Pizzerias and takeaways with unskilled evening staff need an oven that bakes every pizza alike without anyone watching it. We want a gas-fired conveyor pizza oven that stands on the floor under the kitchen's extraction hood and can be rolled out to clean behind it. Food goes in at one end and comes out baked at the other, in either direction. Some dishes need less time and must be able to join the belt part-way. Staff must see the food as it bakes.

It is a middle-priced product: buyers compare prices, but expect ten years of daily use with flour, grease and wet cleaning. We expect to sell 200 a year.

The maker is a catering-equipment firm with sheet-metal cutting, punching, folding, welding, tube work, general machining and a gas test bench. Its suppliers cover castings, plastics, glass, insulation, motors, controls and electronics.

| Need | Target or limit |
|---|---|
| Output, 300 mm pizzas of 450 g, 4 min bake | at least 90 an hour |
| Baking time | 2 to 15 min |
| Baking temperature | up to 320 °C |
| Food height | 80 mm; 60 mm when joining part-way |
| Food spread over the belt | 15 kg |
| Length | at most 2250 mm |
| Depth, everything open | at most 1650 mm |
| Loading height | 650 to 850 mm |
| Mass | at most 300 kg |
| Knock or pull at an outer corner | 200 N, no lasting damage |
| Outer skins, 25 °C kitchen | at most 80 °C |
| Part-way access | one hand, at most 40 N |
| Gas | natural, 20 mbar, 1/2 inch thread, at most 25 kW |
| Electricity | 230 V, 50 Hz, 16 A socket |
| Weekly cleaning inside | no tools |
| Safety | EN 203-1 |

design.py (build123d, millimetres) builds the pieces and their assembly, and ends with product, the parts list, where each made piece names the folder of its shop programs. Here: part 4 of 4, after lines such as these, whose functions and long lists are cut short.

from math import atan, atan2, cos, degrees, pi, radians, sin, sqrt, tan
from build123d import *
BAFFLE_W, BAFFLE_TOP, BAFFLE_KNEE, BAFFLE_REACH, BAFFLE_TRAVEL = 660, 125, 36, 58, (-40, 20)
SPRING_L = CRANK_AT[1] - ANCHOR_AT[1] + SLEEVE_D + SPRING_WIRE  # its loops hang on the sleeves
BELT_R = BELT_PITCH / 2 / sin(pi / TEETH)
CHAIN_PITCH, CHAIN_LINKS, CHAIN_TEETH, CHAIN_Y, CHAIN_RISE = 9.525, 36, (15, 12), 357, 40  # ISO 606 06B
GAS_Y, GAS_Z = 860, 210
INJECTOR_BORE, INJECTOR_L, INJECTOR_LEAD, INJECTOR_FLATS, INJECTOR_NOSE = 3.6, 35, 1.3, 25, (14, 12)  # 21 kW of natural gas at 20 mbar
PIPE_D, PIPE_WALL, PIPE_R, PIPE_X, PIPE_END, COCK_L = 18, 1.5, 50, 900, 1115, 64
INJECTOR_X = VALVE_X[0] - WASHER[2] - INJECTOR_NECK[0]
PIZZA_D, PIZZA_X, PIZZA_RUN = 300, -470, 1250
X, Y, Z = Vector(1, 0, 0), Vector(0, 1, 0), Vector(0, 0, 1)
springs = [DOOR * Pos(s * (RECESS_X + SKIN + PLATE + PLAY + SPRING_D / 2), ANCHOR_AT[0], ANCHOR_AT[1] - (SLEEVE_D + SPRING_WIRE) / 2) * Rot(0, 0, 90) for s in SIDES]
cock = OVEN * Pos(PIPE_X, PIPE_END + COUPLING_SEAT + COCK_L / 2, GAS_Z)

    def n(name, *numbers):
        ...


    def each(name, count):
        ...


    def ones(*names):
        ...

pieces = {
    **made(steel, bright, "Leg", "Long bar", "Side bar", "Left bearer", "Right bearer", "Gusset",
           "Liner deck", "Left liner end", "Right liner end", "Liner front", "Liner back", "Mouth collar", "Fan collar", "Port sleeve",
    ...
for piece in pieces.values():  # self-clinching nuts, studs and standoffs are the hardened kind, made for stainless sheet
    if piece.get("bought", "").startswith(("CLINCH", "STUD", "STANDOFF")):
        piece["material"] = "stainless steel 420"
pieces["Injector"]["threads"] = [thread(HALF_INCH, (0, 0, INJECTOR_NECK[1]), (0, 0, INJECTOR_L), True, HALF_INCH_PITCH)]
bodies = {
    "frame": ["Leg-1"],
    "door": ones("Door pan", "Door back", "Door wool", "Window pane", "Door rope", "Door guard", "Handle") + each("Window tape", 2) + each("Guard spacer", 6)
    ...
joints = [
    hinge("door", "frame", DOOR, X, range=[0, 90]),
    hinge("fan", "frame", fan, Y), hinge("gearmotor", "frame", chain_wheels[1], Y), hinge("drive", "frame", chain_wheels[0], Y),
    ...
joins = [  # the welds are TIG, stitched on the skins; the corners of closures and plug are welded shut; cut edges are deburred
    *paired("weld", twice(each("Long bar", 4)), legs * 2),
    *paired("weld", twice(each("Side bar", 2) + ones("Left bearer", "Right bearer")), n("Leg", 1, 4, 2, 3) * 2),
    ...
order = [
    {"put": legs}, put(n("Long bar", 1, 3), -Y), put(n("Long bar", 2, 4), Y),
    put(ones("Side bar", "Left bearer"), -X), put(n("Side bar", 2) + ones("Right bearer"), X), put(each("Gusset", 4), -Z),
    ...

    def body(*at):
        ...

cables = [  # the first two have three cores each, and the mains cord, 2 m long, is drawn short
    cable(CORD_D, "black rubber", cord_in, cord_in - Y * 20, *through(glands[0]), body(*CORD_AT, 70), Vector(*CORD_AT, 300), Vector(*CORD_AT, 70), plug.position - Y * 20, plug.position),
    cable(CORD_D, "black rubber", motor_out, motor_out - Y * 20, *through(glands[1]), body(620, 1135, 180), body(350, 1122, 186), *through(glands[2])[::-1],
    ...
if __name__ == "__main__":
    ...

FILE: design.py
    product = {
        "name": "Gas conveyor pizza oven", "yearly": 200, "pieces": pieces, "bodies": bodies, "joins": joins, "joints": joints, "order": order,
        "stops": [{"joint": "door", "at": at, "between": ["Hinge sleeve-1", "Hinge plate-1"]} for at in (0, 90)]
        + [{"joint": f"baffle {i}", "at": at, "between": n("Baffle", i) + n("Baffle knob", 2 * i)} for i in (1, 2) for at in BAFFLE_TRAVEL],
        "couples": [{"follows": "drive", "drive": "gearmotor", "between": ones("Large chain wheel", "Small chain wheel"), "belt": "Chain-1"},
                    *[{"follows": "idler", "drive": "drive", "between": n("Belt sprocket", i, i + 4), "belt": "Belt-1"} for i in range(1, 5)]],
        "springs": [{"copy": f"Door spring-{i}", "from": ["frame", at.position], "to": ["door", at.position + Z * SPRING_L]} for i, at in enumerate(springs, 1)],
        "cables": cables, "carries": [{"on": each("Glide rod", 5), "newtons": 200}],
        "spec": {"size": [2028, 1377, 1041], "grams": 274000, "volts": 230, "watts": 450, "mates": [["Gas cock-1", "G1/2"]],  # Rp 1/2
                 "hot": {"Flame holder-1": 700, "Flame tube-1": 600, "Burner tube-1": 450, "Burner flange-1": 120},
                 "flows": [{"of": "gas", "bar": 0.02, "in": cock.position + Y * (COCK_L / 2 - 3), "out": body(INJECTOR_X + 2, GAS_Y, GAS_Z),
                            "open": {"cock": 0}, "shut": {"cock": 90}, "bore": INJECTOR_BORE - 0.1}],
                 "work": [{"drive": "gearmotor", "by": "motor", "out": "drive", "travel": 360 * CHAIN_TEETH[1] / CHAIN_TEETH[0], "newtons": 3000, "rated": 5000}]},
        "show": [{"light": True, "seconds": 0.5}, {"move": {"door": 90}, "seconds": 1}, {"move": {"door": 0}, "seconds": 1},
                 {"move": {"gearmotor": degrees(PIZZA_RUN / BELT_R) * CHAIN_TEETH[0] / CHAIN_TEETH[1], "pizza": PIZZA_RUN, "fan": 7200}, "seconds": 4, "steady": True}],
    }
